Subject: A small robot to keep weeds out of flooded rice

Our customers grow rice without herbicide and weed by hand, in water, every week for two months. We want a light battery robot that drives through the flooded field and disturbs the top 20 mm of mud, so that weed sprouts come up and the water turns cloudy. Rooted rice may be bent, since it stands up again. It must not be pulled out.

One person carries it, so 12 kg at most. It travels in a small farm truck beside other gear, within 1.6 x 1.0 x 0.7 m, and drives the last stretch along a hard farm track. Mud and water together reach 200 mm, and up to 150 mm of that may be soft mud. It works in sun, rain and spray.

It should treat 1,000 square metres in an hour, turns included, on one 18 V, 6 Ah power-tool pack, which our customers already own. Please stay within 100 W. The pack must be changed at the field's edge with wet hands, with no tools and nothing to drop in the mud.

A person steers by radio. The robot should hold its heading between commands and record where it has been, to within 3 m. It must stop when the radio link is lost, and by a switch on the machine.

People will be rough with it. Expect 135 N from a hand leaning on its rear end, and 100 N when somebody lifts it by the weeding gear.

We expect to sell 200 a year and aim at 1,200 dollars each for parts and assembly. We are a small builder of farm equipment. Two fitters assemble everything with hand tools, and we can't pay for large moulds: tooling must earn its cost back within two seasons.

The designer's answer:

## What the field asks for

Four cases set the sizes: 200 mm of mud and water, a steady pull through 150 mm of mud, hard ground, and rough hands. I estimate the pull at 43 to 54 N, to be tested. On hard ground, paddles make the robot step. I allow 270 N on a wheel, also an estimate to be tested.

The area needs width times speed. At 0.54 m and 0.8 m/s, 0.54 x 0.8 x 3600 = 1,555 m² an hour, which leaves a third of the time for turns, overlap and slip.

## What carries it, and what weeds

| Choice | Option | Verdict |
|---|---|---|
| Running gear | Float with a propeller | Can't drive along the track |
| | Four driven wheels | About 9.5 + 2 x (0.8 + 1.2) - 0.6 = 12.9 kg; too heavy |
| | Two driven wheels, free caster | Chosen: steers by wheel speed |
| Weeding tool | Powered rotor | The drives already draw 2 x 2.6 A x 18 V = 94 W |
| | Dragged brush | Chosen: no motor or seal in the mud |
| Wheel | Moulded whole | A 564 mm tool for 400 wheels a year |
| | Rolled rim, five moulded spokes | Chosen: a mould for a part about 240 mm long, used 2,000 times a year |

The wheels measure 600 mm over their paddles, which leaves about 230 mm under the cross tube. A 500 mm wheel would leave about 180 mm, and the tube would wade.

## Drives above the water

The motors lie in the wing, on the axle's line, so there is no chain to clog. Each 18 V motor has a 150:1 planetary gearbox and turns its wheel at 160° a second (about 27 rpm), or 0.84 m/s.

| | Torque per wheel | Thrust of both |
|---|---|---|
| Lasting, 2.6 A | 9 N m | 2 x 9 / 0.3 = 60 N |
| 3 s, 4.2 A | 15 N m | 100 N |

No wheel load should reach the gearbox. Two 6001 bearings, 32 mm apart, carry the axle. The wheel's plane lies 93 mm beyond the outer one, which takes 270 x 125 / 32 = 1,055 N, under half its static rating. The 12 mm axle sees 270 x 93 = 25 N m, or 148 MPa in bending; hardened 420 stainless carries that and gives the seal a hard track. A keyed sleeve joins axle and gearbox.

## A wheel from small pieces

The rim is an extruded channel rolled to a hoop. Fifteen moulded paddles sit on its lips. Steel sleeves take the hub screws' clamping force past the plastic spokes. Disc springs under the rim's nuts follow the plastic as it creeps.

## Thin tubes with hard spots

A 100 x 25 x 1.5 mm cross tube joins the drives. Its overall bending is low: 270 N x 348 mm = 94 N m, about 35 MPa with the holes counted. The local pull matters more. The wheel's overhang puts 270 x 178.5 / 99 = 487 N on each tip bracket, most of it on the front screw. A 3 mm backing plate, 95 mm long in a 97 mm cavity, leads this pull to the tube's side walls. The boom's gussets have the same plates.

The boom is a 25 x 25 x 1.5 mm tube. Taken as a cantilever, with no help from the caster, 135 N x 635 mm gives 86 N m and about 96 MPa at the first deck rivet.

## A tail that floats and swings

The caster is a foam disc, 310 x 42 mm. Half sunk, it displaces 1.6 litres, which floats the tail's 15 N or so at rest. Drive torque presses it deeper, onto the mud. It runs on plain acetal bushes with loose stainless sleeves, through which silt washes out. Ball bearings would need seals under water.

## Setting the brush

Seventy-two folded bristles cover 540 mm. Slotted hangers lower them by up to 36 mm. Leaning the brush back from 36 to 60 degrees lifts the tips by 80 mm, for soft mud or the road.

## Shells that stray by a millimetre

At 200 a year, vacuum-formed ASA needs only cheap forms and stands sunlight. Formed shells vary, so the skirt laps over the lower rim with 1.5 to 2.1 mm of play, and foam closes the wing tips. At the tail, 30 K of sun moves ASA against aluminium by about 1.4 mm. The holes there have 3 mm all round.

## Materials and processes

| Pieces | Material | Process and what it asks |
|---|---|---|
| Shells, lid, tube caps | ASA | Vacuum formed; draft, then routed and drilled |
| Cross tube, boom tube, brush channel | Aluminium 6063-T6 | Sawn, drilled in jigs |
| Brackets, gussets, deck, plates, pads, hangers, arms, lugs, brush bar | Aluminium 5052-H32 | Laser cut; flat or one bend |
| Housing, motor flange, hub | Aluminium 6061-T6 | Turned; mating bores in one chucking |
| Axle | Stainless 420 | Turned, hardened, ground |
| Coupling | 42CrMo4 | Turned, broached |
| Rim | Aluminium 6063-T6 | Extruded, rolled, flash welded |
| Spokes; paddles | PP-GF30; PA6-GF30 | Moulded in two-part tools; draft |
| Stem, collar, fork | Steel S355 | Bent, turned, laser cut and rolled; welded |
| Caster sleeves | Stainless 303 | Turned |
| Swivel block; weed guards | Acetal | Milled; turned |
| Disc; its hubs | Foam; PVC | Routed; turned |
| Control box; cover; gaskets | PA12; acrylic; foam | Powder printed; laser cut |
| Swivel cap; control board | ASA; FR4 | Laser cut; etched and fitted |

Gearmotors, bearings, seals, bushes, battery dock, receivers, switch and fasteners are bought.

## Power, cables and stopping

The nose switch breaks the main relay's coil, so it cuts the drives without software. If the radio signal is lost, its receiver falls silent, and the controller is to bring both drives to a stop. A satellite receiver with an inertial sensor holds the heading and logs the track to about 2 m.

The control board sits in its own sealed box. One cable runs to each motor, and none crosses a moving joint. Slit grommets let cables go in with their plugs on.

Reverse torque lifts the tail, which an estimated 14 N m holds down. The controller therefore limits the sum of both wheels' reverse torques to 10 N m.

## Building and servicing it

1. Rivet the backing plates into the cross tube; add lower shell, boom, caps and hangers.
2. Lower the bench-built drives, so that the dowels in their feet enter the cross tube, and screw them from below.
3. Fit box, dock and receivers, and plug in the cables while the body is open.
4. Close the upper shell; add end plates, caster, wheels and brush.
5. Slide in the pack and press on the lid.

Three sprung buttons hold the lid, so a pack change needs no tool. The fuse and board are reached through the same hatch.

## Check against the brief

| Target | Verdict |
|---|---|
| 12 kg | Estimated 9.5 kg; to be weighed, as the wheels may add about 1 kg |
| 1.6 x 1.0 x 0.7 m | Met: about 1.38 x 0.85 x 0.60 m, caster straight |
| Wade 200 mm | Met on level ground: about 230 mm under the tube |
| Top 20 mm of mud | Met by setting until the wheels sink about 100 mm; missed at 150 mm, where straight tips would lie up to 70 mm deep. The brush needs a further setting, leaned back to 77 degrees and lowered by 20 mm to pass under the hangers: the 262 mm from its pivot to the tips then swing from 35 to 76 degrees off plumb, which lifts them by 262 x (cos 35° - cos 76°) - 20 = 131 mm, and 150 - 20 = 130 mm are needed; to be tried in mud |
| Rice not pulled out | To be tested |
| 1,000 m² an hour | To be tested: 1,555 before turns, overlap and slip |
| One hour, 100 W | Met at rated load with a new pack and 5 W for the electronics: 108 Wh / 99 W = 1.1 h; 100 W is missed in 3 s bursts, which draw about 150 W. The controller must hold the motors to 10 V in a burst, which keeps the torque but costs speed: 2 x 4.2 A x 10 V + 5 W = 89 W; both loads are to be measured with a full pack |
| Pack change | Met for tools and fasteners; partly missed, as the lid comes off whole and can be dropped, so a short lanyard at its long side must tie it to the body, clear of the mud; wet hands to be tested |
| Heading; track within 3 m | About 2 m expected; to be tested |
| Both stops | Provided; to be tested |
| Sun, rain, spray | Lapped and gasketed; spray test to follow |
| 135 N at the rear | To be tested: boom about 96 MPa and gusset about 130, but the 10 mm stem about 340 with the caster swung to the front (200 N x 167 mm), close to yield. The stem must grow to 12 mm, for 340 x (10 / 12)³ = 197 MPa, and its fork, collar, shim, sleeve, bushes, block and hole in the lower shell must follow |
| 100 N lift by the brush | To be tested: friction holds its lean, and a slip could trap fingers against the cross tube. A pin must lock the brush at each setting |
| 200 a year, two fitters | Bench-built groups and hand tools serve this; hours to be tested |
| 1,200 dollars; tooling | Not costed; formed shells, cut sheet and small moulds serve it |

Weak spots I accept:

- Reverse thrust is only 10 / 0.3 = 33 N, too little to back straight out of deep mud. The robot turns on the spot to work free, where each wheel has its full torque.
- On hard ground it steps 6.6 mm from paddle to paddle.
- The body must not be submerged, and its motors have no protection rating.
- The 756 mm track is no multiple of a 300 mm row spacing, so in such a field at least one wheel runs on or beside a row.

The model below doesn't yet have the thicker stem, the brush's lock and further lean, the lid's lanyard or the burst limit. All five must be in place before its release.

design.py (build123d, millimetres) builds the pieces and their assembly, and ends with product, the parts list, where each made piece names the folder of its shop programs. Its other words: bodies: what moves as one, the first standing still; joins: how the copies of a body hold; joints: a tree, each at 0 in the pose drawn; rolls: how it runs on the floor; cables: drawn only; order: each copy with the way it comes from, and how far; show: about six seconds of the product at work; along: threaded on before the wire is fixed; wobbles: wheels off centre; digs: goes into the ground; yearly: how many are made in a year; spec: the ratings, loads, sizes and flows of such a product; drives: what moves each axis; tools: tool points with their payload. Part 1 of 3:

FILE: design.py
"""Three-wheeled paddy weeding robot: two paddle wheels lead, a foam caster trails, a brush drags between them."""
import math
from functools import cache

from build123d import *


sin = lambda degrees: math.sin(math.radians(degrees))
cos = lambda degrees: math.cos(math.radians(degrees))
tan = lambda degrees: math.tan(math.radians(degrees))
UP = (Align.CENTER, Align.CENTER, Align.MIN)
DOWN = (Align.CENTER, Align.CENTER, Align.MAX)
polar = lambda pcd, count, start=0: PolarLocations(pcd / 2, count, start).local_locations
SIDES = (-1, 1)  # left, right
CLEAR = {4: 4.5, 5: 5.5, 6: 6.6}  # clearance holes, ISO 273
RIVET_HOLE = {3.2: 3.3, 4: 4.1}
CLINCH = {4: (5.4, 7.9), 5: (6.4, 8.7)}  # hole in the sheet, body
PILOT = {2.9: 2.3, 3.5: 2.7, 4.2: 3.3}  # for thread-forming screws
WASHER_T = {4: 0.8, 5: 1, 6: 1.6}

# Axes. The body's own frame has its origin in the middle of the drive axle, y forward.
TRACK = 756
WHEEL_R = 300  # over the paddles
WHEEL_TURN = 1.2
PITCH = 5  # on hard ground the tail stands high
SWIVEL_Y = -712
TRAIL = 198
CASTER_TURN = 20

# Shells, in the body's frame
WALL = 2  # as formed
SPAN = 300  # half the wing, to the end plate
TIP_GASKET_T, TIP_GAP = 8, 5  # soft EPDM foam (10 kPa) between end plate and shells: squeezed by 3, of which a shell's stray takes 1.5 at most
NOSE_Y = 40
RIM_Z = -10  # lower edge of the upper shell's skirt
SKIRT_TOP, SKIRT_EDGE = 8, 6
SKIRT_DRAFT = 1.5  # small, so that the two rims lap closely
LEDGE = 3.5  # the skirt stands proud of the skin above it
TIP_CHORD_Y = -108  # trailing edge at the wing's tip
POD_OUT, POD_IN = (282, -119), (187, -140)  # rear corners of the bulge over each drive
TRAILING = ((183, -128), (128, -156), (69, -204))  # the swept trailing edge
BOOM_HALF = 69
BOOM_TAPER_Y, BOOM_SIDE_R = -260, 2800
TAIL_Y, TAIL_R = -764, 31
BOOM_DRAFT, BOOM_EDGE = 19, 9
BOOM_TOP = ((-40, 46), (-430, 45), (-770, 17))  # y, z
WING_ROWS = ((0, -236, 48), (69, -204, 48), (128, -156, 47.5), (186, -128, 47), (245, -113, 46), (310, -107, 45))  # x, trailing edge, crown
POD_CROWN = 49
BLEND, ROOT_BLEND = 3, 2  # at the foot of pods, nose, plinth and boss; and where the boom leaves the wing
NOSE_HALF, NOSE_FRONT, NOSE_TOP, NOSE_SLOPE = 62, 30, 53, 4  # the hump that carries the switch
SWITCH_Y, SWITCH_HOLE = -13, 20
LID_Y, LID_L, LID_W, LID_R = -253, 370, 116, 21
LID_Z0, LID_Z1 = 58, 78
LID_WALL, LID_PLAY = 1.9, 1
LID_DRAFT = 3
LID_RIM, LID_SINK = 9, 2.5
LID_BEADS = (-146, -204, -254, -304, -339, -391)  # y of the cross beads
BEAD_L, BEAD_W, BEAD_DEPTH = 72, 8, 1.5
CATCH_Y, CATCH_Z = -94, 63.5  # a sprung button on each side of the lid, and a third at the rear
CATCH_D, CATCH_HOLE = 6, 7
CATCH_OUT, CATCH_CONE, CATCH_RAMP = 4.2, 1.7, 0.7  # from the plinth: its tip, the cone on that, and the foot of the ramp that the lid rides down
LEAF_L, LEAF_W, LEAF_T = 33, 8, 0.5  # from button to rivet, inside the plinth; bent 1 further than it sits, it presses with 2 N, and with 8 N pushed in
LEAF_HANDS = (1, -1, 1)  # each leaf runs away from the plinth's corner
LEAF_RIVET_HEAD = 6  # countersunk
PLINTH_Z = 71.1
HATCH_L, HATCH_W, HATCH_R = 336, 82, 8
LID_GASKET_W, LID_GASKET_T = 5, 4  # very soft EPDM foam (4 kPa), squeezed to 2.5
BOSS_D, BOSS_TOP, BOSS_DRAFT = 24, 27, 35  # round the swivel's screw
TAIL_FLOAT = 3  # of both shells round the swivel: 1 for their stray, and 1.4 for 30 K of sun on ASA over aluminium
HOOD_D, HOOD_T, HOOD_LIFT = 26, 2, 1.5  # the swivel's cap turns with the stem, and roofs the hole in the boss
BELLY_SPACER_D, BELLY_SPACER_L, BELLY_WASHER_D, BELLY_WASHER_T = 8, 2.5, 20, 1.2  # the belly slides between the swivel block and this washer
FLOOR_Z = -35  # underside of the wing, on the cross tube
TRAY_Z, TRAY_EDGE = -14, 5  # underside of the wing behind it
TROUGH_Y, BELLY_Y = -77, -76  # where the floor rises to the rear, and where the belly begins
BELLY = ((-60, -54), (-400, -51), (-728, -38), (-765, -12))  # y, z
BELLY_DRAFT, BELLY_EDGE, BELLY_CORNER = 12, 11, 26
DRAINS_Y, DRAIN_D = (-115, -380), 6
LAP_TOP = 2  # the lower shell's rim reaches this high inside the skirt
LAP_PLAY = 1.5  # at the rim's top edge: 0.5 for a clip's leg, and 1 for the shells' stray; the skirt opens below it, to 2.1 at its own edge
RUN_OUT = 6  # the room inside a shell runs on past its rim
SEAM_Z, SEAM_SCREW_D = -4, 3.5  # the row of screws round the skirt
SKIRT_HOLE, FLOAT_HOLE = 4, 6  # what holds the lower shell floats in its holes, since a formed shell strays by up to 1 mm
SEAM_CLIP_W, SEAM_CLIP_T, SEAM_CLIP_TAIL = 8, 0.5, 4.5  # spring U-nuts on the lower shell's rim
SEAM_FRONT_X, SEAM_REAR_X = (60, 170, 280), (93, 117, 141, 165, 287)
SEAM_SIDE_Y = (-212, -303, -393, -481, -571, -665)
SKIN_RIVETS = ((194, -57), (178, -115), (288, -90))
END_T = 1.5
END_NOSE, END_TAIL, END_FLANK_R = (-10, -4, 51), (-98, -4, 13), 150  # y, z and radius of the end plate's arcs
CAP_X, CAP_WALL, CAP_PLAY, CAP_DRAFT = 212, 1.5, 1, 3  # over the cross tube's ends

# Frame
TUBE_WALL, TUBE_R = 1.5, 2
TUBE_Y, TUBE_W, TUBE_H, TUBE_L = -28, 100, 25, 576  # the cross tube
ROW, FOOT_L = 33, 82  # screws and rivets stand near its walls, in feet that end short of its edges
TUBE_ROWS = (TUBE_Y + ROW, TUBE_Y - ROW)
WINDOW_PLAY = 2  # round each foot in the floor
WING_DRAIN = (52, 8)  # x, y: from the low edge of the floor into the cross tube
TUBE_PLUG = (153, -50)  # x, z of a rivet that closes a hole in its rear wall
FLOOR_RIVETS_X = (120, 235)
ACCESS_D = 12
SPINE, SPINE_FRONT, SPINE_REAR, SPINE_PLAY = 25, 18, -672, 0.5  # the boom tube hangs between its gussets, clear of the floor
GUSSET_T, GUSSET_R, GUSSET_W, GUSSET_H = 3, 4, 48, 25
GUSSET_SCREW_X, GUSSET_RIVET_X = 30, 52  # two screws through a backing plate carry the boom, and a rivet pins the gusset's toe
GUSSET_WEB, GUSSET_WEB_Z = (-ROW, 0, ROW), -19
DECK_T, DECK_RIB = 2, 24
DECK_RIVETS_Y = (-77, -225, -354)
BLOCK_FRONT, BLOCK_TOP, BLOCK_UNDER = -618, 17, -29  # the swivel block
BLOCK_BOLTS_Y, BLOCK_FOOT_Y = (-630, -657), -688
BLOCK_DRAIN_Z = -18  # a cross hole empties the pocket between its bushes

# Drive: z runs outboard along the axle from the housing's foot
DRIVE_X = 204
HOUSING_L = SPAN - DRIVE_X
BRACKET_T, BRACKET_R, BRACKET_FOOT = 3, 4, 37
BRACKET_NUT = 26  # from the outboard face
TIP_WEB_R = 28
PAD_W, PAD_T = 18, 3  # under a tip bracket, which lifts its bend over the floor's edge
BACKING_W, BACKING_L, BACKING_T = 26, 95, 3  # inside the cross tube, under the screws of each tip bracket and gusset: it spreads their pull to the tube's side walls
BACKING_RIVET_PITCH, PAD_HOLE = 24, 9  # its rivets' heads stand in holes of the pad or gusset, and locate it
GEAR_D, GEAR_L, MOTOR_L, ENCODER_L = 42, 60, 67, 14  # 42 mm planetary gear motor
GEAR_BOSS_D, GEAR_BOSS_H, GEAR_PCD, GEAR_THREAD_L = 25, 2.5, 35, 8
PILOT_T, SPIGOT_L, PILOT_PLAY = 3, 2.5, 0.02  # the motor flange; its bore on the gearbox's boss and its spigot in the housing are both H7/g6
SHAFT_D, SHAFT_L = 10, 23
KEY_B, KEY_L, KEY_T1, KEY_T2 = 3, 16, 1.8, 1.4  # DIN 6885
KEYS_Z = (10.5, 32)
COUPLING_D, COUPLING_Z, COUPLING_L = 17, 0.3, 42.4
COUPLING_BORE = 10.05  # it floats on the two shafts by 0.07, more than the two pilots let them stray (0.02, at worst 0.05)
FLANGE_D, FLANGE_T, FLANGE_PCD = 64, 9, 54
DOWEL_D, DOWEL_L, DOWEL_SEAT, DOWEL_HOLE = 4, 10, 3.97, 4.1  # pressed into the motor bracket's foot (5/32 in reamer), a slip fit in the cross tube
DOWELS_Y = (TUBE_Y + 22, TUBE_Y - 22)
RECESS_D, RECESS_L = 44, 5  # for the motor flange's spigot and the screw heads on it
BARREL_D, CHAMBER_D, CHAMBER_L = 35, 30, 40
NOSE_D, NOSE_T, NOSE_PCD, SPIGOT_D = 52, 8, 44, 32
BEARING_BORE, BEARING_D, BEARING_W = 12, 28, 8  # 6001
BEARINGS_Z = (45, 77)
WEB_BORE = 21
CLIP_T, CLIP_SLOT, CLIP_GROOVE = 1.2, 1.3, 29.4  # DIN 472
SEAL_D, SEAL_W, SEAL_Z = 24, 7, 87.5  # DIN 3760
ORING_BORE, ORING_CORD, ORING_SEAT = 25, 2, 1.5
AXLE_START, AXLE_SHOULDER, AXLE_COLLAR_D = 21, 43, 15
AXLE_STUB_D, AXLE_SEAT_D, AXLE_END_D = 9.98, 12.01, 11.96  # f7 in the coupling, m5 under the bearings, e7 in the hub
AXLE_TRACK_D = 11.9  # the seal's track (h11) lies lower than all that the outer bearing slides over
END_BORE = 16
GUARD_D, GUARD_DISC_D, GUARD_DISC_T, GUARD_PLAY = 18, 34, 3, 0.4

# Hub: z runs outboard from its inner face
HUB_X, HUB_L = 333, 92
HUB_D, HUB_RING_D, HUB_RING_T = 29.9, 52, 4
HUB_FLANGE_D, HUB_FLANGE_T = 72, 7
HUB_HOLLOW, PIN_Z, PIN_D, PIN_L = 22, 18, 5, 28  # the spring pin is drawn as driven in
PLUG_LIP, PLUG_GROOVE_D, PLUG_GROOVE_L = 1.1, 23.4, 7.5  # the plug's fingers snap behind the lip

# Wheel: its axis is z, and +z is outboard
# A mould for a whole wheel doesn't pay at 400 a year: five like spokes are screwed into a rolled rim, and clamped on the hub by a plate
RIM_R, RIM_FLOOR_R, RIM_W = 282, 254, 24
RIM_HEEL_R, RIM_SHOULDER_R = 257, 266  # its flanks flare between them
RIM_WALL, RIM_FLOOR_T, RIM_LIP = 1.2, 2, 2
SPOKE_PAIRS = 5
SPOKE_DEPTH, SPOKE_SLANT, SPOKE_T = 12, 40, 5.5  # each blade leans, so that a pair opens outboard
SLOT_ROOT_R, SLOT_TIP_R = 43, 11  # the long window between the blades of a pair
SLOT_KNEE, SLOT_END = (96, 35), (270, 43)
SLOT_KNEE_R, SLOT_CORNER_R = 90, 2
SPOKE_BACK = 8.4  # from that window to the next
WEB_T = 4
RIB_T, RIB_Y, RIB_END = 3, 17, 66  # behind the web, from the bolt bosses into both blades
PETAL_TIP_R, PETAL_CORNER_R = 17, 24  # the wide window between two pairs
BRIDGE_T, BRIDGE_HALF, BRIDGE_SCREW = 3.5, 18, 7  # a spoke's foot on the rim: its thickness, and the degrees to its ends and to its screws
SPOKE_GAP = 0.4  # from a spoke to the next, and to the hub
WHEEL_DRAFT, SEAT_DRAFT = 1.5, 0.75  # of the windows, and of the bridge
WHEEL_BORE = 30
WHEEL_PCD, BOLT_TURN = 60, 18  # two screws hold each spoke's root, so that the blades take the torque by push and pull, and don't bend
LIMITER_D, LIMITER_BORE, LIMITER_BOSS_D = 7.5, 5, 14  # each screw's 2 N m (2500 N, and peak torque needs 1100) go from plate to hub through a steel sleeve, not through the plastic
WHEEL_PLATE_T = 3
PADDLES = 15
PADDLE_W, PADDLE_H, PADDLE_T = 82, 42, 4
PADDLE_LEAD = 16  # the blade stands this far ahead of its screw
FOOT_T, SADDLE = 4, 1  # the foot is hollowed to the rim's round
FOOT_Z = RIM_R - SADDLE
BEARING_FACE_D = 10  # of the paddle's screw, which presses the nylon with 12 MPa
# Each nut on the rim is run down until its captive disc spring lies flat (700 N). After 0.15 of creep 480 N are left, and a paddle needs 190.
DISH_D, DISH_T, DISH_NUT_H = 12, 0.6, 3.8

# Caster
DISC_D, DISC_T, DISC_BORE, DISC_EDGE = 310, 42, 22, 2
DISC_HUB_D, DISC_HUB_T, DISC_BOSS_D = 62, 1.5, 20
FORK_GAP, FORK_W, FORK_T = 64, 18, 4
FORK_L = 185  # axle to the inside of the crown
RAKE = 41  # of fork and stem, from the body's level
STEM_D, STEM_BEND_R, STEM_THREAD_L = 10, 20, 14
COLLAR_D, COLLAR_T = 16, 4
BUSH_D, BUSH_L, BUSH_FLANGE_D, BUSH_T = 12, 10, 18, 1  # flanged plain bush 10 x 12 x 10, sold oversize and drawn as pressed into H7
SWIVEL_BUSH_D, SWIVEL_BUSH_L, SWIVEL_FLANGE_D = 14, 9, 20  # and 12 x 14 x 9
SLEEVE_D, SLEEVE_BORE = 9.9, 6.5  # loose in its bushes, so that silt washes through
JOURNAL_D, JOURNAL_BORE = 11.9, 10.1  # a stainless sleeve over the stem, as loose in its bushes
JOURNAL_HEAD_D, JOURNAL_HEAD_T, JOURNAL_NECK_D, JOURNAL_SPIGOT_D = 16, 2.7, 10, 8
SHIM_T = 1  # stainless, between the collar and the lower bush
END_PLAY, SWIVEL_PLAY = 0.5, 0.8  # on each side of the disc, and along the stem

# Brush
HANGER_X, HANGER_W, HANGER_T, HANGER_R = 240, 25, 4, 4
HANGER_Y, HANGER_END = -82, -130  # its rear face and lower end
HANGER_SLOT = (-84, -120)  # the travel of the bolt, which lowers the brush; it is set at the top
HANGER_RIVETS_Y = (TUBE_Y - 24, TUBE_Y + 24)
NECK, NECK_HOLE = 6, 6.5  # square neck of a DIN 603 bolt M6, and its hole
ARM_W, ARM_IN = 20, 21  # the arm runs forward, so far inboard of the hanger
LEAN_Y = -34  # the brush swings about a bolt in each arm: leaned back to 60 degrees, its tips stand 80 higher
BRUSH_LUG_W, BRUSH_LUG_T, BRUSH_LUG_EYE = 14, 3, 9
BAR_Y, BAR_Z, BRUSH_LEAN = -2, -80, 36  # where the bristles are folded
BAR_L, BAR_W, BAR_T, NOTCH_W, BAR_SCREW_DROP = 544, 16, 2, 2.3, 4.5
CHANNEL_W, CHANNEL_H, CHANNEL_T = 10, 15, 2
BRISTLES, BRISTLE_PITCH, BRISTLE_D = 72, 7.5, 2
CRIMP_PITCH, CRIMP = 11, 1.2
BAR_SCREWS_X = [-HANGER_X, HANGER_X] + [11 * k * BRISTLE_PITCH for k in range(-2, 3)]  # between the bristles; the first two hold the lugs too

# Electrics
BOX_Y, BOX_W, BOX_L, BOX_H, BOX_R, BOX_WALL = -151, 78, 130, 46, 6, 2.5
BOX_RIM, BOX_LIP, BOX_SEAT, POST_TOP_D = 6, 1.2, 2.1, 5  # the cover is screwed down on the lip and the posts, with the gasket squeezed between them
BOX_LUG_X, BOX_LUGS_Y, LUG_T = 45, (-40, 40), 4
COVER_T, COVER_HOLE, BOX_GASKET_T = 5, 3.6, 3  # soft EPDM foam (10 kPa): the cover bows 0.1 between its screws
GROMMET_W, GROMMET_PITCH, GROMMET_LIP, GROMMET_SQUEEZE = 14, 19, 1.5, 0.2  # slit grommets slide into slots in the rim, so that leads go in with their plugs on
THICK, THIN = 6.5, 4  # cables
LEADS = {"left motor": (-1, 1, THICK), "right motor": (1, 1, THICK), "battery": (0, -1, THICK), "switch": (0, 1, THIN), "satellite": (1, -1, THIN)}  # slot, end wall, cable
VENT_D, VENT_X, VENT_Z = 12, -19, 22  # M12 x 1.5, in the rear wall
BOARD_W, BOARD_L, BOARD_R, BOARD_T, BOARD_Z, BOARD_EDGE = 62, 104, 2, 1.6, 10, 4.5
SOCKETS = {"left motor": (-15.5, 37.5), "switch": (0, 46), "right motor": (15.5, 37.5), "radio": (-24, -30), "battery": (0, -37), "satellite": (15, -44.5)}
RADIO_SIZE, RADIO_X, RADIO_Z = (30, 18, 6), 12, 14  # inside the rear wall, so that cover and board lift out freely
PUCK_Y, PUCK_W, PUCK_H = -460, 46, 14  # on the boom tube, away from the motors
DOCK_Y, DOCK_W, DOCK_L, DOCK_T = -244, 80, 96, 4  # from the face that the pack butts on; slid off its rails, the pack has 24 behind it and 68 before it for fingers
DOCK_SCREW_X, DOCK_SCREWS_Y = 35, (-14, -80)
RAIL_X, RAIL_H, RAIL_L, TOWER_L = 26, 10, 40, 10
BLADE_X, BLADE_Z, BLADE_T, BLADE_H, BLADE_L = 10, 9, 0.8, 6, 14  # the dock's two contacts
BLADE_TAIL, CORE_D = 7.5, 2.5  # their tails and leads are potted in the tower
PACK_W, PACK_L, PACK_H = 75, 113, 62

LOWEST = 360 / PADDLES / 2 + WHEEL_TURN - math.degrees(math.asin((PADDLE_LEAD + PADDLE_T / 2) / WHEEL_R))
AXLE_Z = WHEEL_R * cos(LOWEST)  # each wheel stands on a paddle's edge
BODY = Location((0, 0, AXLE_Z), (-PITCH, 0, 0))
SWIVEL = BODY * Location((0, SWIVEL_Y, 0), (0, 0, CASTER_TURN))
CAMBER = sin(CASTER_TURN) * sin(PITCH)
DISC_STANDS = (DISC_D / 2 - DISC_EDGE) * math.sqrt(1 - CAMBER**2) + (DISC_T / 2 - DISC_EDGE) * CAMBER + DISC_EDGE
CASTER_Z = (DISC_STANDS - (SWIVEL * Pos(0, -TRAIL, 0)).position.Z) / cos(PITCH)  # the disc touches the floor
KNEE_Z = CASTER_Z + TRAIL * tan(RAKE)
STEM_TOP = BLOCK_TOP + BUSH_T
JOURNAL_FOOT, JOURNAL_HEAD_Z, HOOD_Z = BLOCK_UNDER - BUSH_T, STEM_TOP + SWIVEL_PLAY, BOSS_TOP + HOOD_LIFT
JOURNAL_TOP = HOOD_Z + HOOD_T
BRUSH = Location((0, BAR_Y, BAR_Z), (-BRUSH_LEAN, 0, 0))
FOLD_H = BAR_T / 2 + BRISTLE_D
BRISTLE_L = math.floor((BODY * BRUSH * Pos(0, BAR_T / 2 + BRISTLE_D, 0)).position.Z / cos(BRUSH_LEAN + PITCH))  # trimmed to the floor
SWITCH_SEAT = Location((0, SWITCH_Y, NOSE_TOP), (-NOSE_SLOPE, 0, 0))
TUBE_UNDER = FLOOR_Z - TUBE_H
SPINE_Z = FLOOR_Z + WALL + SPINE_PLAY + SPINE / 2
DECK_Z = SPINE_Z + SPINE / 2 + DECK_T
BRACKETS_X = (DRIVE_X - PILOT_T, SPAN)  # the outboard faces of the two brackets under a drive
BACKINGS_X = (SPAN - BRACKET_NUT, GUSSET_SCREW_X)
PAD_Z = FLOOR_Z + PAD_T
HUB_SEAT = TRACK / 2 - SPOKE_DEPTH / 2 - HUB_X
AXLE_END = HUB_X + HUB_SEAT - DRIVE_X
CHANNEL_R, BRIDGE_R = RIM_FLOOR_R + RIM_FLOOR_T, RIM_FLOOR_R - BRIDGE_T
PADDLE_TURNS = [k * 360 / PADDLES for k in range(PADDLES)]
SPOKE_TURNS = [k * 360 / SPOKE_PAIRS for k in range(SPOKE_PAIRS)]
BRIDGE_TURNS = [turn + s * BRIDGE_SCREW for turn in SPOKE_TURNS for s in SIDES]
HUB_BOLTS = [Rot(0, 0, turn + s * BOLT_TURN) * Pos(WHEEL_PCD / 2, 0, 0) for turn in SPOKE_TURNS for s in SIDES]
SPOKE_BOLTS = [place.position for place in HUB_BOLTS[:2]]
DECK_NUTS = [(s * x, y) for x, ys in ((BOX_LUG_X, [BOX_Y + y for y in BOX_LUGS_Y]), (DOCK_SCREW_X, [DOCK_Y + y for y in DOCK_SCREWS_Y])) for y in ys for s in SIDES]
END_SCREWS = polar(NOSE_PCD, 4)
COVER_SCREWS = GridLocations(BOX_W - 2 * BOX_RIM, BOX_L - 2 * BOX_RIM, 2, 2).locations
BOARD_SCREWS = GridLocations(BOARD_W - 2 * BOARD_EDGE, BOARD_L - 2 * BOARD_EDGE, 2, 2).locations
GROMMETS = {name: Location(Plane((k * GROMMET_PITCH, end * BOX_L / 2, BOX_H - BOX_SEAT - GROMMET_W / 2), x_dir=(-end, 0, 0), z_dir=(0, end, 0))) for name, (k, end, d) in LEADS.items()}
VENT = Location((VENT_X, -BOX_L / 2, VENT_Z), (90, 0, 0))


# ---------------------------------------------------------------- shells
def boom_plan(inset, front):
    """The boom from above, from y = front to its round tail."""
    centre = Vector(BOOM_HALF - BOOM_SIDE_R, BOOM_TAPER_Y)
    tail = Vector(0, TAIL_Y + TAIL_R)
    tail_r = BOOM_SIDE_R - (tail - centre).length
    meet = centre + (tail - centre).normalized() * (BOOM_SIDE_R - inset)
    half = BOOM_HALF - inset
    with BuildSketch() as plan:
        with BuildLine():
            Polyline((half, BOOM_TAPER_Y), (half, front), (-half, front), (-half, BOOM_TAPER_Y))
            RadiusArc((-half, BOOM_TAPER_Y), (-meet.X, meet.Y), inset - BOOM_SIDE_R)
            ThreePointArc((-meet.X, meet.Y), (0, tail.Y - tail_r + inset), (meet.X, meet.Y))
            RadiusArc((meet.X, meet.Y), (half, BOOM_TAPER_Y), inset - BOOM_SIDE_R)
        make_face()
    return plan.sketch


@cache
def skirt_plan(inset):
    """The T from above, at the skirt's lower edge. The wing runs on past its tips, where it is trimmed."""
    with BuildSketch() as plan:
        with BuildLine():
            for s in (1, -1):
                flip = lambda p: (s * p[0], p[1])
                Polyline(*map(flip, [(0, NOSE_Y), (SPAN + 30, NOSE_Y), (SPAN + 30, TIP_CHORD_Y), (POD_OUT[0] + 10, TIP_CHORD_Y), POD_OUT, POD_IN, (TRAILING[0][0] - 8, TRAILING[0][1] - 2)]))
                ThreePointArc(*map(flip, [(TRAILING[0][0] - 8, TRAILING[0][1] - 2), *TRAILING[1:]]))
            Line(TRAILING[2], (-TRAILING[2][0], TRAILING[2][1]))
        make_face()
        add(boom_plan(0, 0))
        fillet([v for v in plan.vertices() if 60 < abs(v.X) < SPAN and -220 < v.Y < -100], 9)
        if inset:
            offset(amount=-inset)
    return plan.sketch


def drafted(plan, z0, z1, angle):
    """A plan at z0, drawn up or down to z1, its sides leaning in by angle."""
    way = 1 if z1 > z0 else -1
    with BuildPart() as prism:
        extrude(Pos(0, 0, z0) * plan, amount=abs(z1 - z0), dir=(0, 0, way))
        draft([f for f in prism.faces() if f.bounding_box().size.Z > 1], Plane((0, 0, z0), z_dir=(0, 0, way)), angle)
    return prism.part


def side_cut(points, far, inset):
    """All that lies beyond a side profile (y, z), up or down to z = far, and inset more."""
    with BuildPart() as cut:
        with BuildSketch(Plane.YZ):
            with BuildLine():
                Polyline(*points, (points[-1][0], far), (points[0][0], far), close=True)
            make_face()
            for (y, z), radius in zip(points[1:-1], (600, 40)):
                fillet(vertices().sort_by_distance((y, z))[0], radius)
            if inset:
                offset(amount=inset)
        extrude(amount=100, both=True)
    return cut.part


def crest(part, above, below=1000):
    """The sharp edges of a part that lie between two heights."""
    sharp = []
    for edge in part.edges():
        box, spot = edge.bounding_box(), edge @ 0.5
        if above < box.min.Z and box.max.Z < below:
            normals = [f.normal_at(spot) for f in part.faces() if any(edge.is_same(e) for e in f.edges())]
            if len(normals) == 2 and normals[0].get_angle(normals[1]) > 15:
                sharp.append(edge)
    return sharp


def arch(poles, inset, plane):
    """A section under a Bezier curve that runs from front to rear, moved in by inset and closed down inside the skirt."""
    curve = Edge.make_bezier(*map(Vector, poles))
    steps = [k / 12 for k in range(13)]
    ways = [curve.derivative_at(t, 1, PositionMode.PARAMETER).normalized() for t in steps]
    spots = [curve.position_at(t) + way.rotate(Axis.Z, 90) * inset for t, way in zip(steps, ways)]
    with BuildSketch(plane) as section:
        with BuildLine():
            add(Edge.make_spline(spots, parameters=steps))
            Polyline(spots[-1], (spots[-1].X, -4.5), (spots[0].X, -4.5), spots[0])
        make_face()
    return section.sketch


def wing_section(x, rear, crown, inset):
    front, rear = NOSE_Y - LEDGE, rear + LEDGE + 1
    poles = [(front, 1), (front - 3.5, crown), (5, crown * 1.3), (-45, crown * 1.02), (rear * 0.74, crown * 0.64), (rear, 1)]
    return arch(poles, inset, Plane.YZ.offset(x))


def pod(inset):
    """The bulge over the right drive."""
    with BuildPart() as bulge:
        rows = []
        for x, rear in (POD_IN, POD_OUT):
            poles = [(20, 0), (14, POD_CROWN), (-30, POD_CROWN * 1.25), (-75, POD_CROWN * 1.05), (rear + 9, POD_CROWN * 0.62), (rear + LEDGE + 1, 0)]
            rows.append(arch(poles, inset, Plane.YZ.offset(x)))
        loft(rows, ruled=True)
        with BuildSketch(Plane.XZ):  # draft of its flanks
            Polygon((POD_IN[0] + 2 + inset, -5), (POD_OUT[0] - 2 - inset, -5), (POD_OUT[0] - 10 - inset, 60), (POD_IN[0] + 20 + inset, 60), align=None)
        extrude(amount=200, both=True, mode=Mode.INTERSECT)
        fillet(bulge.edges().sort_by(SortBy.LENGTH)[-2:], 7 - inset)
    return bulge.part


def blended(base, parts, radius):
    """A body with others joined on, and the hollows between them rounded down to the skirt."""
    with BuildPart() as form:
        add(base)
        for part in parts:
            add(part)
            fillet([edge for edge in form.edges(Select.NEW) if (edge @ 0.5).Z > SKIRT_TOP - WALL], radius)
    return form.part


@cache
def upper_form(inset, foot=RIM_Z):
    """The upper shell as a solid: its outside, or with inset = WALL the room inside it, down to z = foot."""
    with BuildPart() as skirt:
        add(drafted(skirt_plan(inset - (RIM_Z - foot) * tan(SKIRT_DRAFT)), foot, SKIRT_TOP - inset, SKIRT_DRAFT))
        fillet(skirt.edges().group_by(Axis.Z)[-1], SKIRT_EDGE - inset)
    with BuildPart() as boom:
        add(drafted(boom_plan(LEDGE - 1 + inset / cos(BOOM_DRAFT), -45), 1, 52, BOOM_DRAFT))
        add(side_cut(BOOM_TOP, 100, inset), mode=Mode.SUBTRACT)
        fillet(crest(boom.part, 5), BOOM_EDGE - inset)
    with BuildPart() as plinth:
        with BuildSketch(Plane.XY.offset(2)):
            with Locations((0, LID_Y)):
                grow = (LID_Z0 - 2) * tan(LID_DRAFT) - LID_WALL - LID_PLAY - inset
                RectangleRounded(LID_W + 2 * grow, LID_L + 2 * grow, LID_R + grow)
        extrude(amount=PLINTH_Z - inset - 2, taper=LID_DRAFT)
        fillet(plinth.edges().group_by(Axis.Z)[-1], 3.5 - inset)
    with BuildPart() as nose:
        with BuildSketch(Plane.XY.offset(-2)):
            with Locations((0, (NOSE_FRONT - 110) / 2)):
                RectangleRounded(2 * (NOSE_HALF - inset), NOSE_FRONT + 110 - 2 * inset, 24 - inset)
        extrude(amount=72, taper=13)
        split(bisect_by=Plane(SWITCH_SEAT).offset(-inset), keep=Keep.BOTTOM)
        fillet(crest(nose.part, 20), 7 - inset)
    with BuildPart() as boss:
        with Locations((0, SWIVEL_Y, BOSS_TOP - inset)):
            top = BOSS_D / 2 - inset * tan(45 - BOSS_DRAFT / 2)
            Cone(top + 9 * tan(BOSS_DRAFT), top, 9, align=DOWN)
        fillet(boss.edges().filter_by(GeomType.CIRCLE).sort_by(Axis.Z)[-1], 5 - inset)
    with BuildPart() as wing:
        rows = [(-x, rear, crown) for x, rear, crown in WING_ROWS[:0:-1]] + list(WING_ROWS)
        loft([wing_section(*row, inset) for row in rows])
    front = blended(wing.part, [pod(inset), pod(inset).mirror(Plane.YZ), nose.part], BLEND + inset)
    rear = blended(boom.part, [plinth.part, boss.part], BLEND + inset)
    with BuildPart() as form:
        add(blended(front, [rear], ROOT_BLEND + inset / 2))
        add(skirt.part)
    return form.part


def seat(form, start, way):
    """The place on a form that is met from start along way; its z stands square to the skin."""
    spot, normal = min(form.find_intersection_points(Axis(start, way)), key=lambda hit: (hit[0] - Vector(start)).length)
    return Location(Plane(spot, z_dir=normal))


def upright(place):
    """A place on a steep wall, turned so that its y points up."""
    out = Plane(place).z_dir
    return Location(Plane(place.position, x_dir=Vector(0, 0, 1).cross(out), z_dir=out))


@cache
def seam_screws():
    rays = [((0, -900, SEAM_Z), (0, 1, 0))]
    for s in SIDES:
        rays += [((s * x, 200, SEAM_Z), (0, -1, 0)) for x in SEAM_FRONT_X]
        rays += [((s * x, -300, SEAM_Z), (0, 1, 0)) for x in SEAM_REAR_X]
        rays += [((s * 200, y, SEAM_Z), (-s, 0, 0)) for y in SEAM_SIDE_Y]
    return [seat(upper_form(0), *ray) for ray in rays]


@cache
def seam_clips():
    """On the lower shell's rim, each in line with its screw."""
    return [upright(seat(lower_form(0), place.position, -Plane(place).z_dir)) for place in seam_screws()]


@cache
def skin_rivets():
    return [seat(upper_form(0), (s * x, y, 200), (0, 0, -1)) for s in SIDES for x, y in SKIN_RIVETS]


@cache
def lid_catches():
    """Left, right and rear, on the plinth's outside, with y up."""
    rays = [((s * 200, CATCH_Y, CATCH_Z), (-s, 0, 0)) for s in SIDES] + [((0, -900, CATCH_Z), (0, 1, 0))]
    return [upright(seat(upper_form(0), *ray)) for ray in rays]


def leaf_rivets():
    return [place * Pos(hand * LEAF_L, 0, 0) for place, hand in zip(lid_catches(), LEAF_HANDS)]


def lid_holes():
    """About the lid's own middle. The gasket lifts the lid against each button, and that against the top of its hole in the plinth."""
    return [(Pos(0, -LID_Y, 0) * place * Pos(0, (CATCH_HOLE - CATCH_D) / 2, LID_PLAY + LID_WALL), CATCH_HOLE) for place in lid_catches()]


def upper_shell_holes():
    holes = [(place, SKIRT_HOLE) for place in seam_screws()] + [(place, RIVET_HOLE[3.2]) for place in skin_rivets()]
    holes += [(place * Pos(0, (CATCH_D - CATCH_HOLE) / 2, 0), CATCH_HOLE) for place in lid_catches()]
    return holes + [(SWITCH_SEAT, SWITCH_HOLE), (Pos(0, SWIVEL_Y, BOSS_TOP), JOURNAL_NECK_D + 2 * TAIL_FLOAT)]


def drill(holes, depth):
    """Cutters for holes (place, diameter), which reach depth to each side."""
    return [place * Cylinder(d / 2, 2 * depth, mode=Mode.PRIVATE) for place, d in holes]


def make_upper_shell():
    with BuildPart() as shell:
        add(upper_form(0))
        add(upper_form(WALL, RIM_Z - RUN_OUT), mode=Mode.SUBTRACT)
        Box(2 * (SPAN - TIP_GAP), 2000, 400, mode=Mode.INTERSECT)
        with BuildSketch(Plane.XY.offset(PLINTH_Z)):
            with Locations((0, LID_Y)):
                RectangleRounded(HATCH_W, HATCH_L, HATCH_R)
        extrude(amount=-2 * WALL, mode=Mode.SUBTRACT)
        add(drill(upper_shell_holes(), WALL + 1), mode=Mode.SUBTRACT)
        with Locations(leaf_rivets()):
            CounterSinkHole(RIVET_HOLE[3.2] / 2, LEAF_RIVET_HEAD / 2, WALL + 1, 90)
    return shell.part


@cache
def lower_form(inset, top=LAP_TOP):
    """The lower shell as a solid: its outside, or with inset = WALL the room inside it, up to z = top."""
    rim = WALL + LAP_PLAY + (LAP_TOP - RIM_Z) * tan(SKIRT_DRAFT) + inset
    with BuildPart() as tray:
        add(drafted(skirt_plan(rim - (top - LAP_TOP) * tan(SKIRT_DRAFT)), top, TRAY_Z + inset, SKIRT_DRAFT))
        fillet(tray.edges().group_by(Axis.Z)[0], TRAY_EDGE - inset)
    with BuildPart() as trough:  # under the wing, down to the cross tube
        with BuildSketch(Plane.YZ):
            with BuildLine():
                FilletPolyline((NOSE_Y - 6, -5), (NOSE_Y - 6.5, -20), (TUBE_Y + TUBE_W / 2, FLOOR_Z), (TROUGH_Y, FLOOR_Z), (TIP_CHORD_Y + 6, -14), (TIP_CHORD_Y + 5.5, -5), radius=8)
                Line((TIP_CHORD_Y + 5.5, -5), (NOSE_Y - 6, -5))
            make_face()
            if inset:
                offset(amount=-inset, kind=Kind.INTERSECTION)
        extrude(amount=SPAN + 25, both=True)
    with BuildSketch() as keel:
        add(boom_plan(6 + inset / cos(BELLY_DRAFT), BELLY_Y + 2 - inset / cos(BELLY_DRAFT)))
        fillet(keel.vertices().group_by(Axis.Y)[-1], BELLY_CORNER - inset / cos(BELLY_DRAFT))
    with BuildPart() as belly:
        add(drafted(keel.sketch, -6, -60, BELLY_DRAFT))
        add(side_cut(BELLY, -100, inset), mode=Mode.SUBTRACT)
        fillet(crest(belly.part, -100, -9), BELLY_EDGE - inset)
    with BuildPart() as throat:  # under the boom tube, the floor runs level into the belly
        with BuildSketch(Plane.XY.offset(FLOOR_Z + inset)):
            with Locations((0, BELLY_Y)):
                grow = -inset * tan(45 / 2)
                RectangleRounded(2 * (BOOM_HALF + grow), 2 * (BELLY_CORNER + grow), BELLY_EDGE + grow)
        extrude(amount=RIM_Z - FLOOR_Z - inset, taper=-45)
    with BuildPart() as form:
        add([tray.part, trough.part, belly.part, throat.part])
    return form.part


def floor_rivets():
    return [(s * x, y) for s in SIDES for x in FLOOR_RIVETS_X for y in TUBE_ROWS]


def gusset_rivets():
    return [(s * GUSSET_RIVET_X, TUBE_Y) for s in SIDES]


def belly(y):
    return seat(lower_form(0), (0, y, -200), (0, 0, 1))


def floor_windows():
    """Gussets, motor brackets and pads stand on the cross tube itself: (x, y, width, length) of a window round each. All lie within the tube's top, which shuts them."""
    feet = ((SPINE / 2 + GUSSET_W / 2, GUSSET_W), (BRACKETS_X[0] - BRACKET_FOOT / 2, BRACKET_FOOT), (SPAN - BRACKET_NUT, PAD_W))
    return [(s * x, TUBE_Y, width + 2 * WINDOW_PLAY, FOOT_L + 2 * WINDOW_PLAY) for s in SIDES for x, width in feet]


def lower_shell_holes():
    floating = seam_clips() + [Location((x, y, FLOOR_Z), (180, 0, 0)) for x, y in floor_rivets()]
    tail = [(belly(y), d + 2 * TAIL_FLOAT) for y, d in ((BLOCK_FOOT_Y, BELLY_SPACER_D), (SWIVEL_Y, COLLAR_D))]
    return [(place, FLOAT_HOLE) for place in floating] + [(belly(y), DRAIN_D) for y in DRAINS_Y] + tail


def make_lower_shell():
    with BuildPart() as shell:
        add(lower_form(0))
        add(lower_form(WALL, LAP_TOP + RUN_OUT), mode=Mode.SUBTRACT)
        Box(2 * (SPAN - TIP_GAP), 2000, 400, mode=Mode.INTERSECT)
        with BuildSketch(Plane.XY.offset(FLOOR_Z)):
            for x, y, width, length in floor_windows():
                with Locations((x, y)):
                    RectangleRounded(width, length, 3.5)
        extrude(amount=2 * WALL, mode=Mode.SUBTRACT)
        add(drill(lower_shell_holes(), WALL + 1.5), mode=Mode.SUBTRACT)
    return shell.part


@cache
def lid_form(inset, foot=LID_Z0):
    """The lid as a solid, about its own middle: its outside, or the room inside it."""
    panel_z = LID_Z1 - LID_SINK - inset
    with BuildPart() as form:
        with BuildSketch(Plane.XY.offset(foot)):
            grow = (LID_Z0 - foot) * tan(LID_DRAFT) - inset
            RectangleRounded(LID_W + 2 * grow, LID_L + 2 * grow, LID_R + grow)
        extrude(amount=LID_Z1 - inset - foot, taper=LID_DRAFT)
        fillet(form.edges().group_by(Axis.Z)[-1], 3.5 - inset)
        with BuildSketch(Plane.XY.offset(panel_z)):  # sunk panel
            grow = inset * tan(15) - LID_RIM - 3
            RectangleRounded(LID_W + 2 * grow, LID_L + 2 * grow, LID_R + grow + 3)
        extrude(amount=LID_SINK + 0.5, taper=-60, mode=Mode.SUBTRACT)
        with BuildSketch(Plane.XY.offset(panel_z - BEAD_DEPTH)):  # cross beads stiffen it
            with Locations(*[(0, y - LID_Y) for y in LID_BEADS]):
                SlotOverall(BEAD_L + 2 * inset * tan(20), BEAD_W + 2 * inset * tan(20))
        extrude(amount=BEAD_DEPTH + 0.5, taper=-50, mode=Mode.SUBTRACT)
    return form.part


def make_lid():
    with BuildPart() as lid:
        add(lid_form(0))
        add(lid_form(LID_WALL, LID_Z0 - RUN_OUT), mode=Mode.SUBTRACT)
        add(drill(lid_holes(), WALL + 1), mode=Mode.SUBTRACT)
    return lid.part


def make_lid_gasket():
    with BuildPart() as gasket:
        with BuildSketch():
            RectangleRounded(HATCH_W + 2 * LID_GASKET_W, HATCH_L + 2 * LID_GASKET_W, HATCH_R + LID_GASKET_W)
            RectangleRounded(HATCH_W, HATCH_L, HATCH_R, mode=Mode.SUBTRACT)
        extrude(amount=LID_GASKET_T)
    return gasket.part


@cache
def cap_form(inset, top=TUBE_H - 0.5):
    """The cap on an end of the cross tube, about the lower edge of that end; it is formed longer, and trimmed."""
    grow = CAP_WALL - inset
    with BuildPart() as form:
        with BuildSketch(Plane.XY.offset(-grow)):
            with Locations((-55, 0)):
                RectangleRounded(110 + 2 * (CAP_PLAY + grow), TUBE_W + 2 * (CAP_PLAY + grow), 3 + grow)
        extrude(amount=top + grow, taper=-CAP_DRAFT)
        fillet(form.faces().sort_by(Axis.Z)[0].edges(), CAP_PLAY + 0.2 + grow)
    return form.part


def cap_holes():
    """For the hanger's rivets, and for the key that reaches the tip bracket's screws; these drain the tube too."""
    under = lambda x, y: Location((x - TUBE_L / 2, y - TUBE_Y, -CAP_WALL), (180, 0, 0))
    return [(under(HANGER_X, y), RIVET_HOLE[4]) for y in HANGER_RIVETS_Y] + [(under(SPAN - BRACKET_NUT, y), ACCESS_D) for y in TUBE_ROWS]


def make_tube_cap():
    with BuildPart() as cap:
        add(cap_form(0))
        add(cap_form(CAP_WALL, TUBE_H + RUN_OUT), mode=Mode.SUBTRACT)
        split(bisect_by=Plane.YZ.offset(CAP_X - TUBE_L / 2))
        add(drill(cap_holes(), CAP_WALL + 1), mode=Mode.SUBTRACT)
    return cap.part


def end_plan():
    """An egg of four arcs; x is the body's y, and y is up."""
    nose, tail = Vector(END_NOSE[:2]), Vector(END_TAIL[:2])
    a, b, c = END_FLANK_R - END_NOSE[2], END_FLANK_R - END_TAIL[2], (tail - nose).length
    back = (tail - nose) / c
    centres = [nose + back.rotate(Axis.Z, s * math.degrees(math.acos((a * a + c * c - b * b) / (2 * a * c)))) * a for s in SIDES]
    fore, aft = ([centre + (end - centre).normalized() * END_FLANK_R for centre in centres] for end in (nose, tail))
    with BuildSketch() as plan:
        with BuildLine():
            ThreePointArc(fore[0], nose - back * END_NOSE[2], fore[1])
            RadiusArc(fore[1], aft[1], -END_FLANK_R)
            ThreePointArc(aft[1], tail + back * END_TAIL[2], aft[0])
            RadiusArc(aft[0], fore[0], -END_FLANK_R)
        make_face()
    return plan.sketch


def make_end_plate():
    with BuildPart() as plate:
        with BuildSketch():
            add(end_plan())
            Circle(END_BORE / 2, mode=Mode.SUBTRACT)
            with Locations(END_SCREWS):
                Circle(CLEAR[4] / 2, mode=Mode.SUBTRACT)
        extrude(amount=END_T)
    return plate.part


def make_tip_gasket():
    """It lines the end plate, round the tip bracket."""
    with BuildPart() as gasket:
        with BuildSketch():
            add(end_plan())
            with BuildSketch(mode=Mode.SUBTRACT):
                add(bracket_outline(1, TIP_WEB_R, PAD_Z, PAD_Z))
                offset(amount=0.5)
        extrude(amount=TIP_GASKET_T)
    return gasket.part


# ---------------------------------------------------------------- wheels
def slot_plan(grow):
    """The long window between the blades of a pair, along x and open past the rim; grow widens it."""
    (kx, ky), (ex, ey) = SLOT_KNEE, SLOT_END
    with BuildSketch() as plan:
        with BuildLine():
            Polyline((SLOT_ROOT_R - 14, 0), (kx, -ky), (ex + 20, -ey), (ex + 20, ey), (kx, ky), close=True)
        make_face()
        fillet(plan.vertices().sort_by(Axis.X)[1:3], SLOT_KNEE_R)
        fillet(plan.vertices().sort_by(Axis.X)[0], SLOT_TIP_R + 2)
        offset(amount=grow, kind=Kind.INTERSECTION)
    return plan.sketch


@cache
def slot_body(wall, past=0):
    """The room between the blades of a pair, which widens outboard; with wall, the blades' other side."""
    low, high = -SPOKE_DEPTH / 2 - past, SPOKE_DEPTH / 2 + past
    with BuildPart() as room:
        loft([Pos(0, 0, z) * slot_plan(wall + z * tan(SPOKE_SLANT)) for z in (low, high)], ruled=True)
    return room.part


def petal_plan():
    """The wide window between two pairs, along x, on the outboard face."""
    edge = lambda p: Vector(p[0], p[1] + SPOKE_BACK).rotate(Axis.Z, -180 / SPOKE_PAIRS)
    near, far = edge(SLOT_KNEE), edge((SLOT_END[0] + 20, SLOT_END[1]))
    apex = near - (far - near) * (near.Y / (far.Y - near.Y))
    with BuildSketch() as plan:
        Polygon((apex.X, 0), (far.X, far.Y), (400, 0), (far.X, -far.Y), align=None)
        Circle(BRIDGE_R, mode=Mode.INTERSECT)
        fillet(plan.vertices().sort_by(Axis.X)[0], PETAL_TIP_R)
        fillet([v for v in plan.vertices() if abs(v.Y) > 60], PETAL_CORNER_R)
    return plan.sketch


def rim_section():
    """The extruded channel, as (r, z) round its outline."""
    heel, side = SPOKE_DEPTH / 2, RIM_W / 2
    knuckle = RIM_WALL * math.tan(math.atan2(side - heel, RIM_SHOULDER_R - RIM_HEEL_R) / 2)
    half = [(RIM_FLOOR_R, heel), (RIM_HEEL_R, heel), (RIM_SHOULDER_R, side), (RIM_R, side), (RIM_R, side - RIM_LIP), (RIM_R - RIM_LIP, side - RIM_LIP), (RIM_R - 2 * RIM_LIP, side - RIM_WALL),
            (RIM_SHOULDER_R + knuckle, side - RIM_WALL), (RIM_HEEL_R + knuckle, heel - RIM_WALL), (CHANNEL_R, heel - RIM_WALL)]
    return half + [(r, -z) for r, z in half[::-1]]


def radial_holes(r, turns):
    """For M4 screws that point at the wheel's axis."""
    return [(Rot(0, 0, turn) * Location((r, 0, 0), (0, 90, 0)), CLEAR[4]) for turn in turns]


def rim_holes():
    return radial_holes(CHANNEL_R, PADDLE_TURNS + BRIDGE_TURNS)


def spoke_holes():
    return radial_holes(RIM_FLOOR_R, (-BRIDGE_SCREW, 0, BRIDGE_SCREW))

def make_rim():
    with BuildPart() as rim:
        with BuildSketch(Plane.XZ):
            Polygon(*rim_section(), align=None)
        revolve(axis=Axis.Z)
        add(drill(rim_holes(), RIM_FLOOR_T + 0.5), mode=Mode.SUBTRACT)
    return rim.part


def rim_cone(r, past=0):
    """All within a face of the bridge, which has the radius r outboard, and draft."""
    lean = tan(SEAT_DRAFT)
    with BuildPart() as cone:
        Cone(r - (SPOKE_DEPTH + past) * lean, r + past * lean, SPOKE_DEPTH + 2 * past)
    return cone.part


def spoke_plan():
    """A spoke's fifth of the wheel, from the hub to past the ends of its bridge."""
    half, start = 180 / SPOKE_PAIRS, WHEEL_BORE / 2 + SPOKE_GAP
    edge = lambda x: (x, x * tan(half) - SPOKE_GAP / 2 / cos(half))
    side = [edge(start), edge(SLOT_KNEE[0]), *[(r * cos(BRIDGE_HALF), r * sin(BRIDGE_HALF)) for r in (RIM_FLOOR_R - 2 * BRIDGE_T, RIM_R)]]
    with BuildSketch() as plan:
        Polygon(*[(x, -y) for x, y in side], *side[::-1], align=None)
    return plan.sketch


@cache
def spoke_blank():
    """A pair of blades along x, as moulded: a web joins them at the hub, and a bridge at the rim."""
    face, bolt = SPOKE_DEPTH / 2, SPOKE_BOLTS[0].X
    petal = drafted(petal_plan(), face + 0.5, -face - 0.5, -WHEEL_DRAFT)
    with BuildPart() as slot:
        add(slot_body(0, 0.5))
        add(rim_cone(BRIDGE_R, 1), mode=Mode.INTERSECT)
        fillet([e for e in slot.edges() if e.center().X > SLOT_KNEE[0] * 2 and e.bounding_box().size.Z > 1], SLOT_CORNER_R)
    with BuildPart() as spoke:
        add(slot_body(SPOKE_T))
        with Locations((0, 0, face)):  # the web closes the crotch of the Y, and gussets the blades at the rim
            Cylinder(RIM_R, WEB_T, align=DOWN)
        with BuildSketch(Plane.XY.offset(face - WEB_T)):  # bolt bosses and ribs
            with Locations(SPOKE_BOLTS):
                Circle(LIMITER_BOSS_D / 2)
                Rectangle(2 * (RIB_END - bolt), RIB_T)
            with Locations((bolt, 0)):
                Rectangle(RIB_T, 2 * RIB_Y + RIB_T)
                with GridLocations(0, 2 * RIB_Y, 1, 2):
                    Rectangle(RIB_END - bolt, RIB_T, align=(Align.MIN, Align.CENTER))
        extrude(amount=WEB_T - SPOKE_DEPTH, taper=1)
        add(rim_cone(RIM_FLOOR_R), mode=Mode.INTERSECT)
        add(drafted(spoke_plan(), face, -face, WHEEL_DRAFT), mode=Mode.INTERSECT)
        add([slot.part, *[Rot(0, 0, s * 180 / SPOKE_PAIRS) * petal for s in SIDES]], mode=Mode.SUBTRACT)
        with Locations(SPOKE_BOLTS):  # cored, to be drilled
            Cone(LIMITER_D / 2 - 0.3, LIMITER_D / 2 - 0.5, SPOKE_DEPTH, mode=Mode.SUBTRACT)
    return spoke.part


def make_spoke():
    with BuildPart() as spoke:
        add(spoke_blank())
        add(drill(spoke_holes(), BRIDGE_T + 1), mode=Mode.SUBTRACT)
        with Locations(SPOKE_BOLTS):
            Hole(LIMITER_D / 2)
    return spoke.part


def make_wheel_plate():
    """It lies on the roots of all five spokes, so that none can rock on the hub's flange."""
    with BuildPart() as plate:
        with BuildSketch():
            Circle(HUB_FLANGE_D / 2)
            Circle((WHEEL_BORE + SPOKE_GAP) / 2, mode=Mode.SUBTRACT)
            with Locations(HUB_BOLTS):
                Circle(CLEAR[4] / 2, mode=Mode.SUBTRACT)
        extrude(amount=WHEEL_PLATE_T)
    return plate.part


def saddle():
    """The hollow under a paddle's foot and blade, by which it sits on both lips of the rim and can't rock."""
    with BuildPart() as hollow:
        Cylinder(RIM_R, RIM_W + 0.4, rotation=(0, 90, 0))
        split(bisect_by=Plane.XY.offset(FOOT_Z))
    return hollow.part


def make_paddle():
    """Its screw runs along z, which starts at the wheel's axis; the blade stands across x, ahead (+y) of the screw."""
    seat = FOOT_Z
    tip = math.sqrt(WHEEL_R**2 - (PADDLE_LEAD + PADDLE_T / 2) ** 2)
    with BuildPart() as paddle:
        with BuildSketch(Plane.XY.offset(seat)):
            with Locations((0, PADDLE_LEAD)):
                Rectangle(PADDLE_W, PADDLE_T)
        blade = paddle.pending_faces[0]
        extrude(amount=tip - seat, taper=0.6)
        extrude(blade, amount=PADDLE_H - (tip - seat), dir=(0, 0, -1), taper=0.6)
        fillet([e for e in paddle.edges().filter_by(Axis.Y) if abs(e.center().Z - seat) > 5], 5)
        with BuildSketch(Plane.XZ):  # it straddles the rim
            Polygon((RIM_W / 2 + 0.2, seat), (-RIM_W / 2 - 0.2, seat), (-RIM_W / 2 - 0.6, tip - PADDLE_H - 1), (RIM_W / 2 + 0.6, tip - PADDLE_H - 1), align=None)
        extrude(amount=-30, mode=Mode.SUBTRACT)
        with BuildSketch(Plane.XY.offset(seat)):  # foot, and a gusset on each side of the screw
            Polygon((-25, PADDLE_LEAD), (-6.5, -9), (6.5, -9), (25, PADDLE_LEAD), align=None)
        extrude(amount=tip - seat - 1, taper=1)
        with BuildSketch(Plane.XY.offset(seat + FOOT_T)):
            Polygon((-19, PADDLE_LEAD - PADDLE_T / 2 + 0.1), (-2.3, -9.5), (2.3, -9.5), (19, PADDLE_LEAD - PADDLE_T / 2 + 0.1), align=None)
        extrude(amount=20, taper=-0.6, mode=Mode.SUBTRACT)
        with BuildSketch(Plane.YZ):
            Polygon((-10, seat + FOOT_T + 0.5), (PADDLE_LEAD - PADDLE_T / 2 - 0.2, tip - 1.5), (PADDLE_LEAD - PADDLE_T / 2 - 0.5, tip + 1), (-10, tip + 1), align=None)
        extrude(amount=30, both=True, mode=Mode.SUBTRACT)
        add(saddle(), mode=Mode.SUBTRACT)
        with Locations((0, 0, CHANNEL_R)):  # the post stands on the channel's floor
            Cone(4.3, 4.9, RIM_R + 0.5 - CHANNEL_R, align=UP)
            Cone(2.2, 2.5, 40, align=UP, mode=Mode.SUBTRACT)
    return paddle.part


# ---------------------------------------------------------------- frame
def box_section(width, height, plane):
    with BuildSketch(plane) as section:
        RectangleRounded(width, height, TUBE_R)
        RectangleRounded(width - 2 * TUBE_WALL, height - 2 * TUBE_WALL, TUBE_R - TUBE_WALL, mode=Mode.SUBTRACT)
    return section.sketch


def bent_section(points, thickness, radius, plane):
    """A bent strip from the side. The points run anticlockwise along its outside; radius is the inner one."""
    with BuildSketch(plane) as section:
        with BuildLine():
            FilletPolyline(*points, radius=radius + thickness)
            offset(amount=thickness, side=Side.LEFT)
        make_face()
    return section.sketch


def bracket_screws():
    return [(s * (x - BRACKET_NUT), y) for s in SIDES for x in BRACKETS_X for y in TUBE_ROWS]


def gusset_screws():
    return [(s * GUSSET_SCREW_X, y) for s in SIDES for y in TUBE_ROWS]


def dowels():
    return [(s * (BRACKETS_X[0] - BRACKET_NUT), y) for s in SIDES for y in DOWELS_Y]


def backing_rivets():
    return [(s * x, TUBE_Y + t * BACKING_RIVET_PITCH / 2) for x in BACKINGS_X for s in SIDES for t in SIDES]


def cross_tube_holes():
    top = lambda x, y: Pos(x, y, FLOOR_Z)
    under = lambda x, y: Location((x, y, TUBE_UNDER), (180, 0, 0))
    screws = bracket_screws() + gusset_screws()
    holes = [(top(*spot), CLEAR[5]) for spot in screws] + [(under(*spot), ACCESS_D) for spot in screws]
    holes += [(top(*spot), RIVET_HOLE[4]) for spot in floor_rivets() + gusset_rivets() + backing_rivets()]
    holes += [(top(*spot), DOWEL_HOLE) for spot in dowels()] + [(top(s * WING_DRAIN[0], WING_DRAIN[1]), DRAIN_D) for s in SIDES]
    holes += [(under(s * HANGER_X, y), RIVET_HOLE[4]) for s in SIDES for y in HANGER_RIVETS_Y]
    return holes + [(place, RIVET_HOLE[4]) for place in tube_plugs()]


def tube_plugs():
    return [Location((s * TUBE_PLUG[0], TUBE_Y - TUBE_W / 2, TUBE_PLUG[1]), (90, 0, 0)) for s in SIDES]


def make_cross_tube():
    with BuildPart() as tube:
        extrude(box_section(TUBE_W, TUBE_H, Plane.YZ.shift_origin((0, TUBE_Y, FLOOR_Z - TUBE_H / 2))), amount=TUBE_L / 2, both=True)
        add(drill(cross_tube_holes(), TUBE_WALL + 1), mode=Mode.SUBTRACT)
    return tube.part


def flank(s, y, z, out=0):
    """A place on a side of the boom tube, z outward."""
    return Location((s * (SPINE / 2 + out), y, z), (0, s * 90, 0))


def boom_tube_holes():
    holes = [(flank(s, TUBE_Y + y, GUSSET_WEB_Z), RIVET_HOLE[4]) for s in SIDES for y in GUSSET_WEB]
    holes += [(flank(s, y, SPINE_Z), CLEAR[5]) for s in SIDES for y in BLOCK_BOLTS_Y]
    return holes + [(Pos(0, y, DECK_Z - DECK_T), RIVET_HOLE[4]) for y in DECK_RIVETS_Y]


def make_boom_tube():
    with BuildPart() as tube:
        extrude(box_section(SPINE, SPINE, Plane((0, SPINE_FRONT, SPINE_Z), x_dir=(1, 0, 0), z_dir=(0, -1, 0))), amount=SPINE_FRONT - SPINE_REAR)
        add(drill(boom_tube_holes(), TUBE_WALL + 1), mode=Mode.SUBTRACT)
    return tube.part


def make_gusset():
    """An angle along y; its heel lies on the origin, against the boom tube."""
    half = FOOT_L / 2
    with BuildPart() as gusset:
        extrude(bent_section([(0, GUSSET_H), (0, 0), (GUSSET_W, 0)], GUSSET_T, GUSSET_R, Plane.XZ), amount=half, both=True)
        with BuildSketch() as plan:
            Polygon((0, -half), (22, -half), (GUSSET_W, -12), (GUSSET_W, 12), (22, half), (0, half), align=None)
            fillet(plan.vertices().group_by(Axis.X)[1] + plan.vertices().group_by(Axis.X)[2], 6)
            with Locations((GUSSET_SCREW_X - SPINE / 2, 0)):
                with GridLocations(0, 2 * ROW, 1, 2):
                    Circle(CLINCH[5][0] / 2, mode=Mode.SUBTRACT)
                with GridLocations(0, BACKING_RIVET_PITCH, 1, 2):
                    Circle(PAD_HOLE / 2, mode=Mode.SUBTRACT)
            with Locations((GUSSET_RIVET_X - SPINE / 2, 0)):
                Circle(RIVET_HOLE[4] / 2, mode=Mode.SUBTRACT)
        extrude(amount=GUSSET_H, mode=Mode.INTERSECT)
        fillet(gusset.edges().filter_by(Axis.X).group_by(Axis.Z)[-1], 3)
        with BuildSketch(Plane.YZ):
            with Locations(*[(y, GUSSET_WEB_Z - FLOOR_Z) for y in GUSSET_WEB]):
                Circle(RIVET_HOLE[4] / 2)
        extrude(amount=GUSSET_T, mode=Mode.SUBTRACT)
    return gusset.part


def make_deck():
    """A spine on the boom tube, with a rib for each pair of screws of the box and the battery dock."""
    front, rear = DECK_RIVETS_Y[0] + 9, DECK_RIVETS_Y[-1] - 9
    with BuildPart() as deck:
        with BuildSketch() as plan:
            with Locations((0, (front + rear) / 2)):
                Rectangle(SPINE + 3, front - rear)
            for x, y in DECK_NUTS[1::2]:
                with Locations((0, y)):
                    Rectangle(2 * x + 16, DECK_RIB)
            fillet(plan.vertices(), 6)
            with Locations(*DECK_NUTS):
                Circle(CLINCH[4][0] / 2, mode=Mode.SUBTRACT)
            with Locations(*[(0, y) for y in DECK_RIVETS_Y]):
                Circle(RIVET_HOLE[4] / 2, mode=Mode.SUBTRACT)
        extrude(amount=DECK_T)
    return deck.part


BLOCK_W = SPINE - 2 * TUBE_WALL - 0.4
BLOCK_HOLES = [(y, SPINE_Z) for y in BLOCK_BOLTS_Y] + [(SWIVEL_Y, BLOCK_DRAIN_Z)]


def block_profile():
    """The swivel block from the side: a tongue for the boom tube, a head for the stem, a foot on the belly."""
    low, high = SPINE_Z - BLOCK_W / 2, SPINE_Z + BLOCK_W / 2
    sole = [(belly(BLOCK_FOOT_Y) * Pos(0, 0, -WALL)).position + Vector(0, BELLY[2][0] - BELLY[1][0], BELLY[2][1] - BELLY[1][1]).normalized() * k for k in (-8, 8)]
    with BuildSketch() as profile:
        Polygon((BLOCK_FRONT, low + 1), (BLOCK_FRONT, high - 1), (BLOCK_FRONT - 2, high), (SPINE_REAR - 8, high), (SWIVEL_Y + 14, BLOCK_TOP), (SWIVEL_Y - 13, BLOCK_TOP),
                (SWIVEL_Y - 13, BLOCK_UNDER), (SWIVEL_Y + 13, BLOCK_UNDER), (sole[1].Y, sole[1].Z), (sole[0].Y, sole[0].Z), (SPINE_REAR - 4, low), (BLOCK_FRONT - 2, low), align=None)
        corner = lambda y, z: profile.vertices().sort_by_distance((y, z))[0]
        fillet([corner(SPINE_REAR - 8, high), corner(SWIVEL_Y + 13, BLOCK_UNDER), corner(SPINE_REAR - 4, low)], 4.5)
        fillet([corner(SWIVEL_Y + 14, BLOCK_TOP), corner(SWIVEL_Y - 13, BLOCK_TOP), corner(SWIVEL_Y - 13, BLOCK_UNDER)], 2)
    return profile.sketch
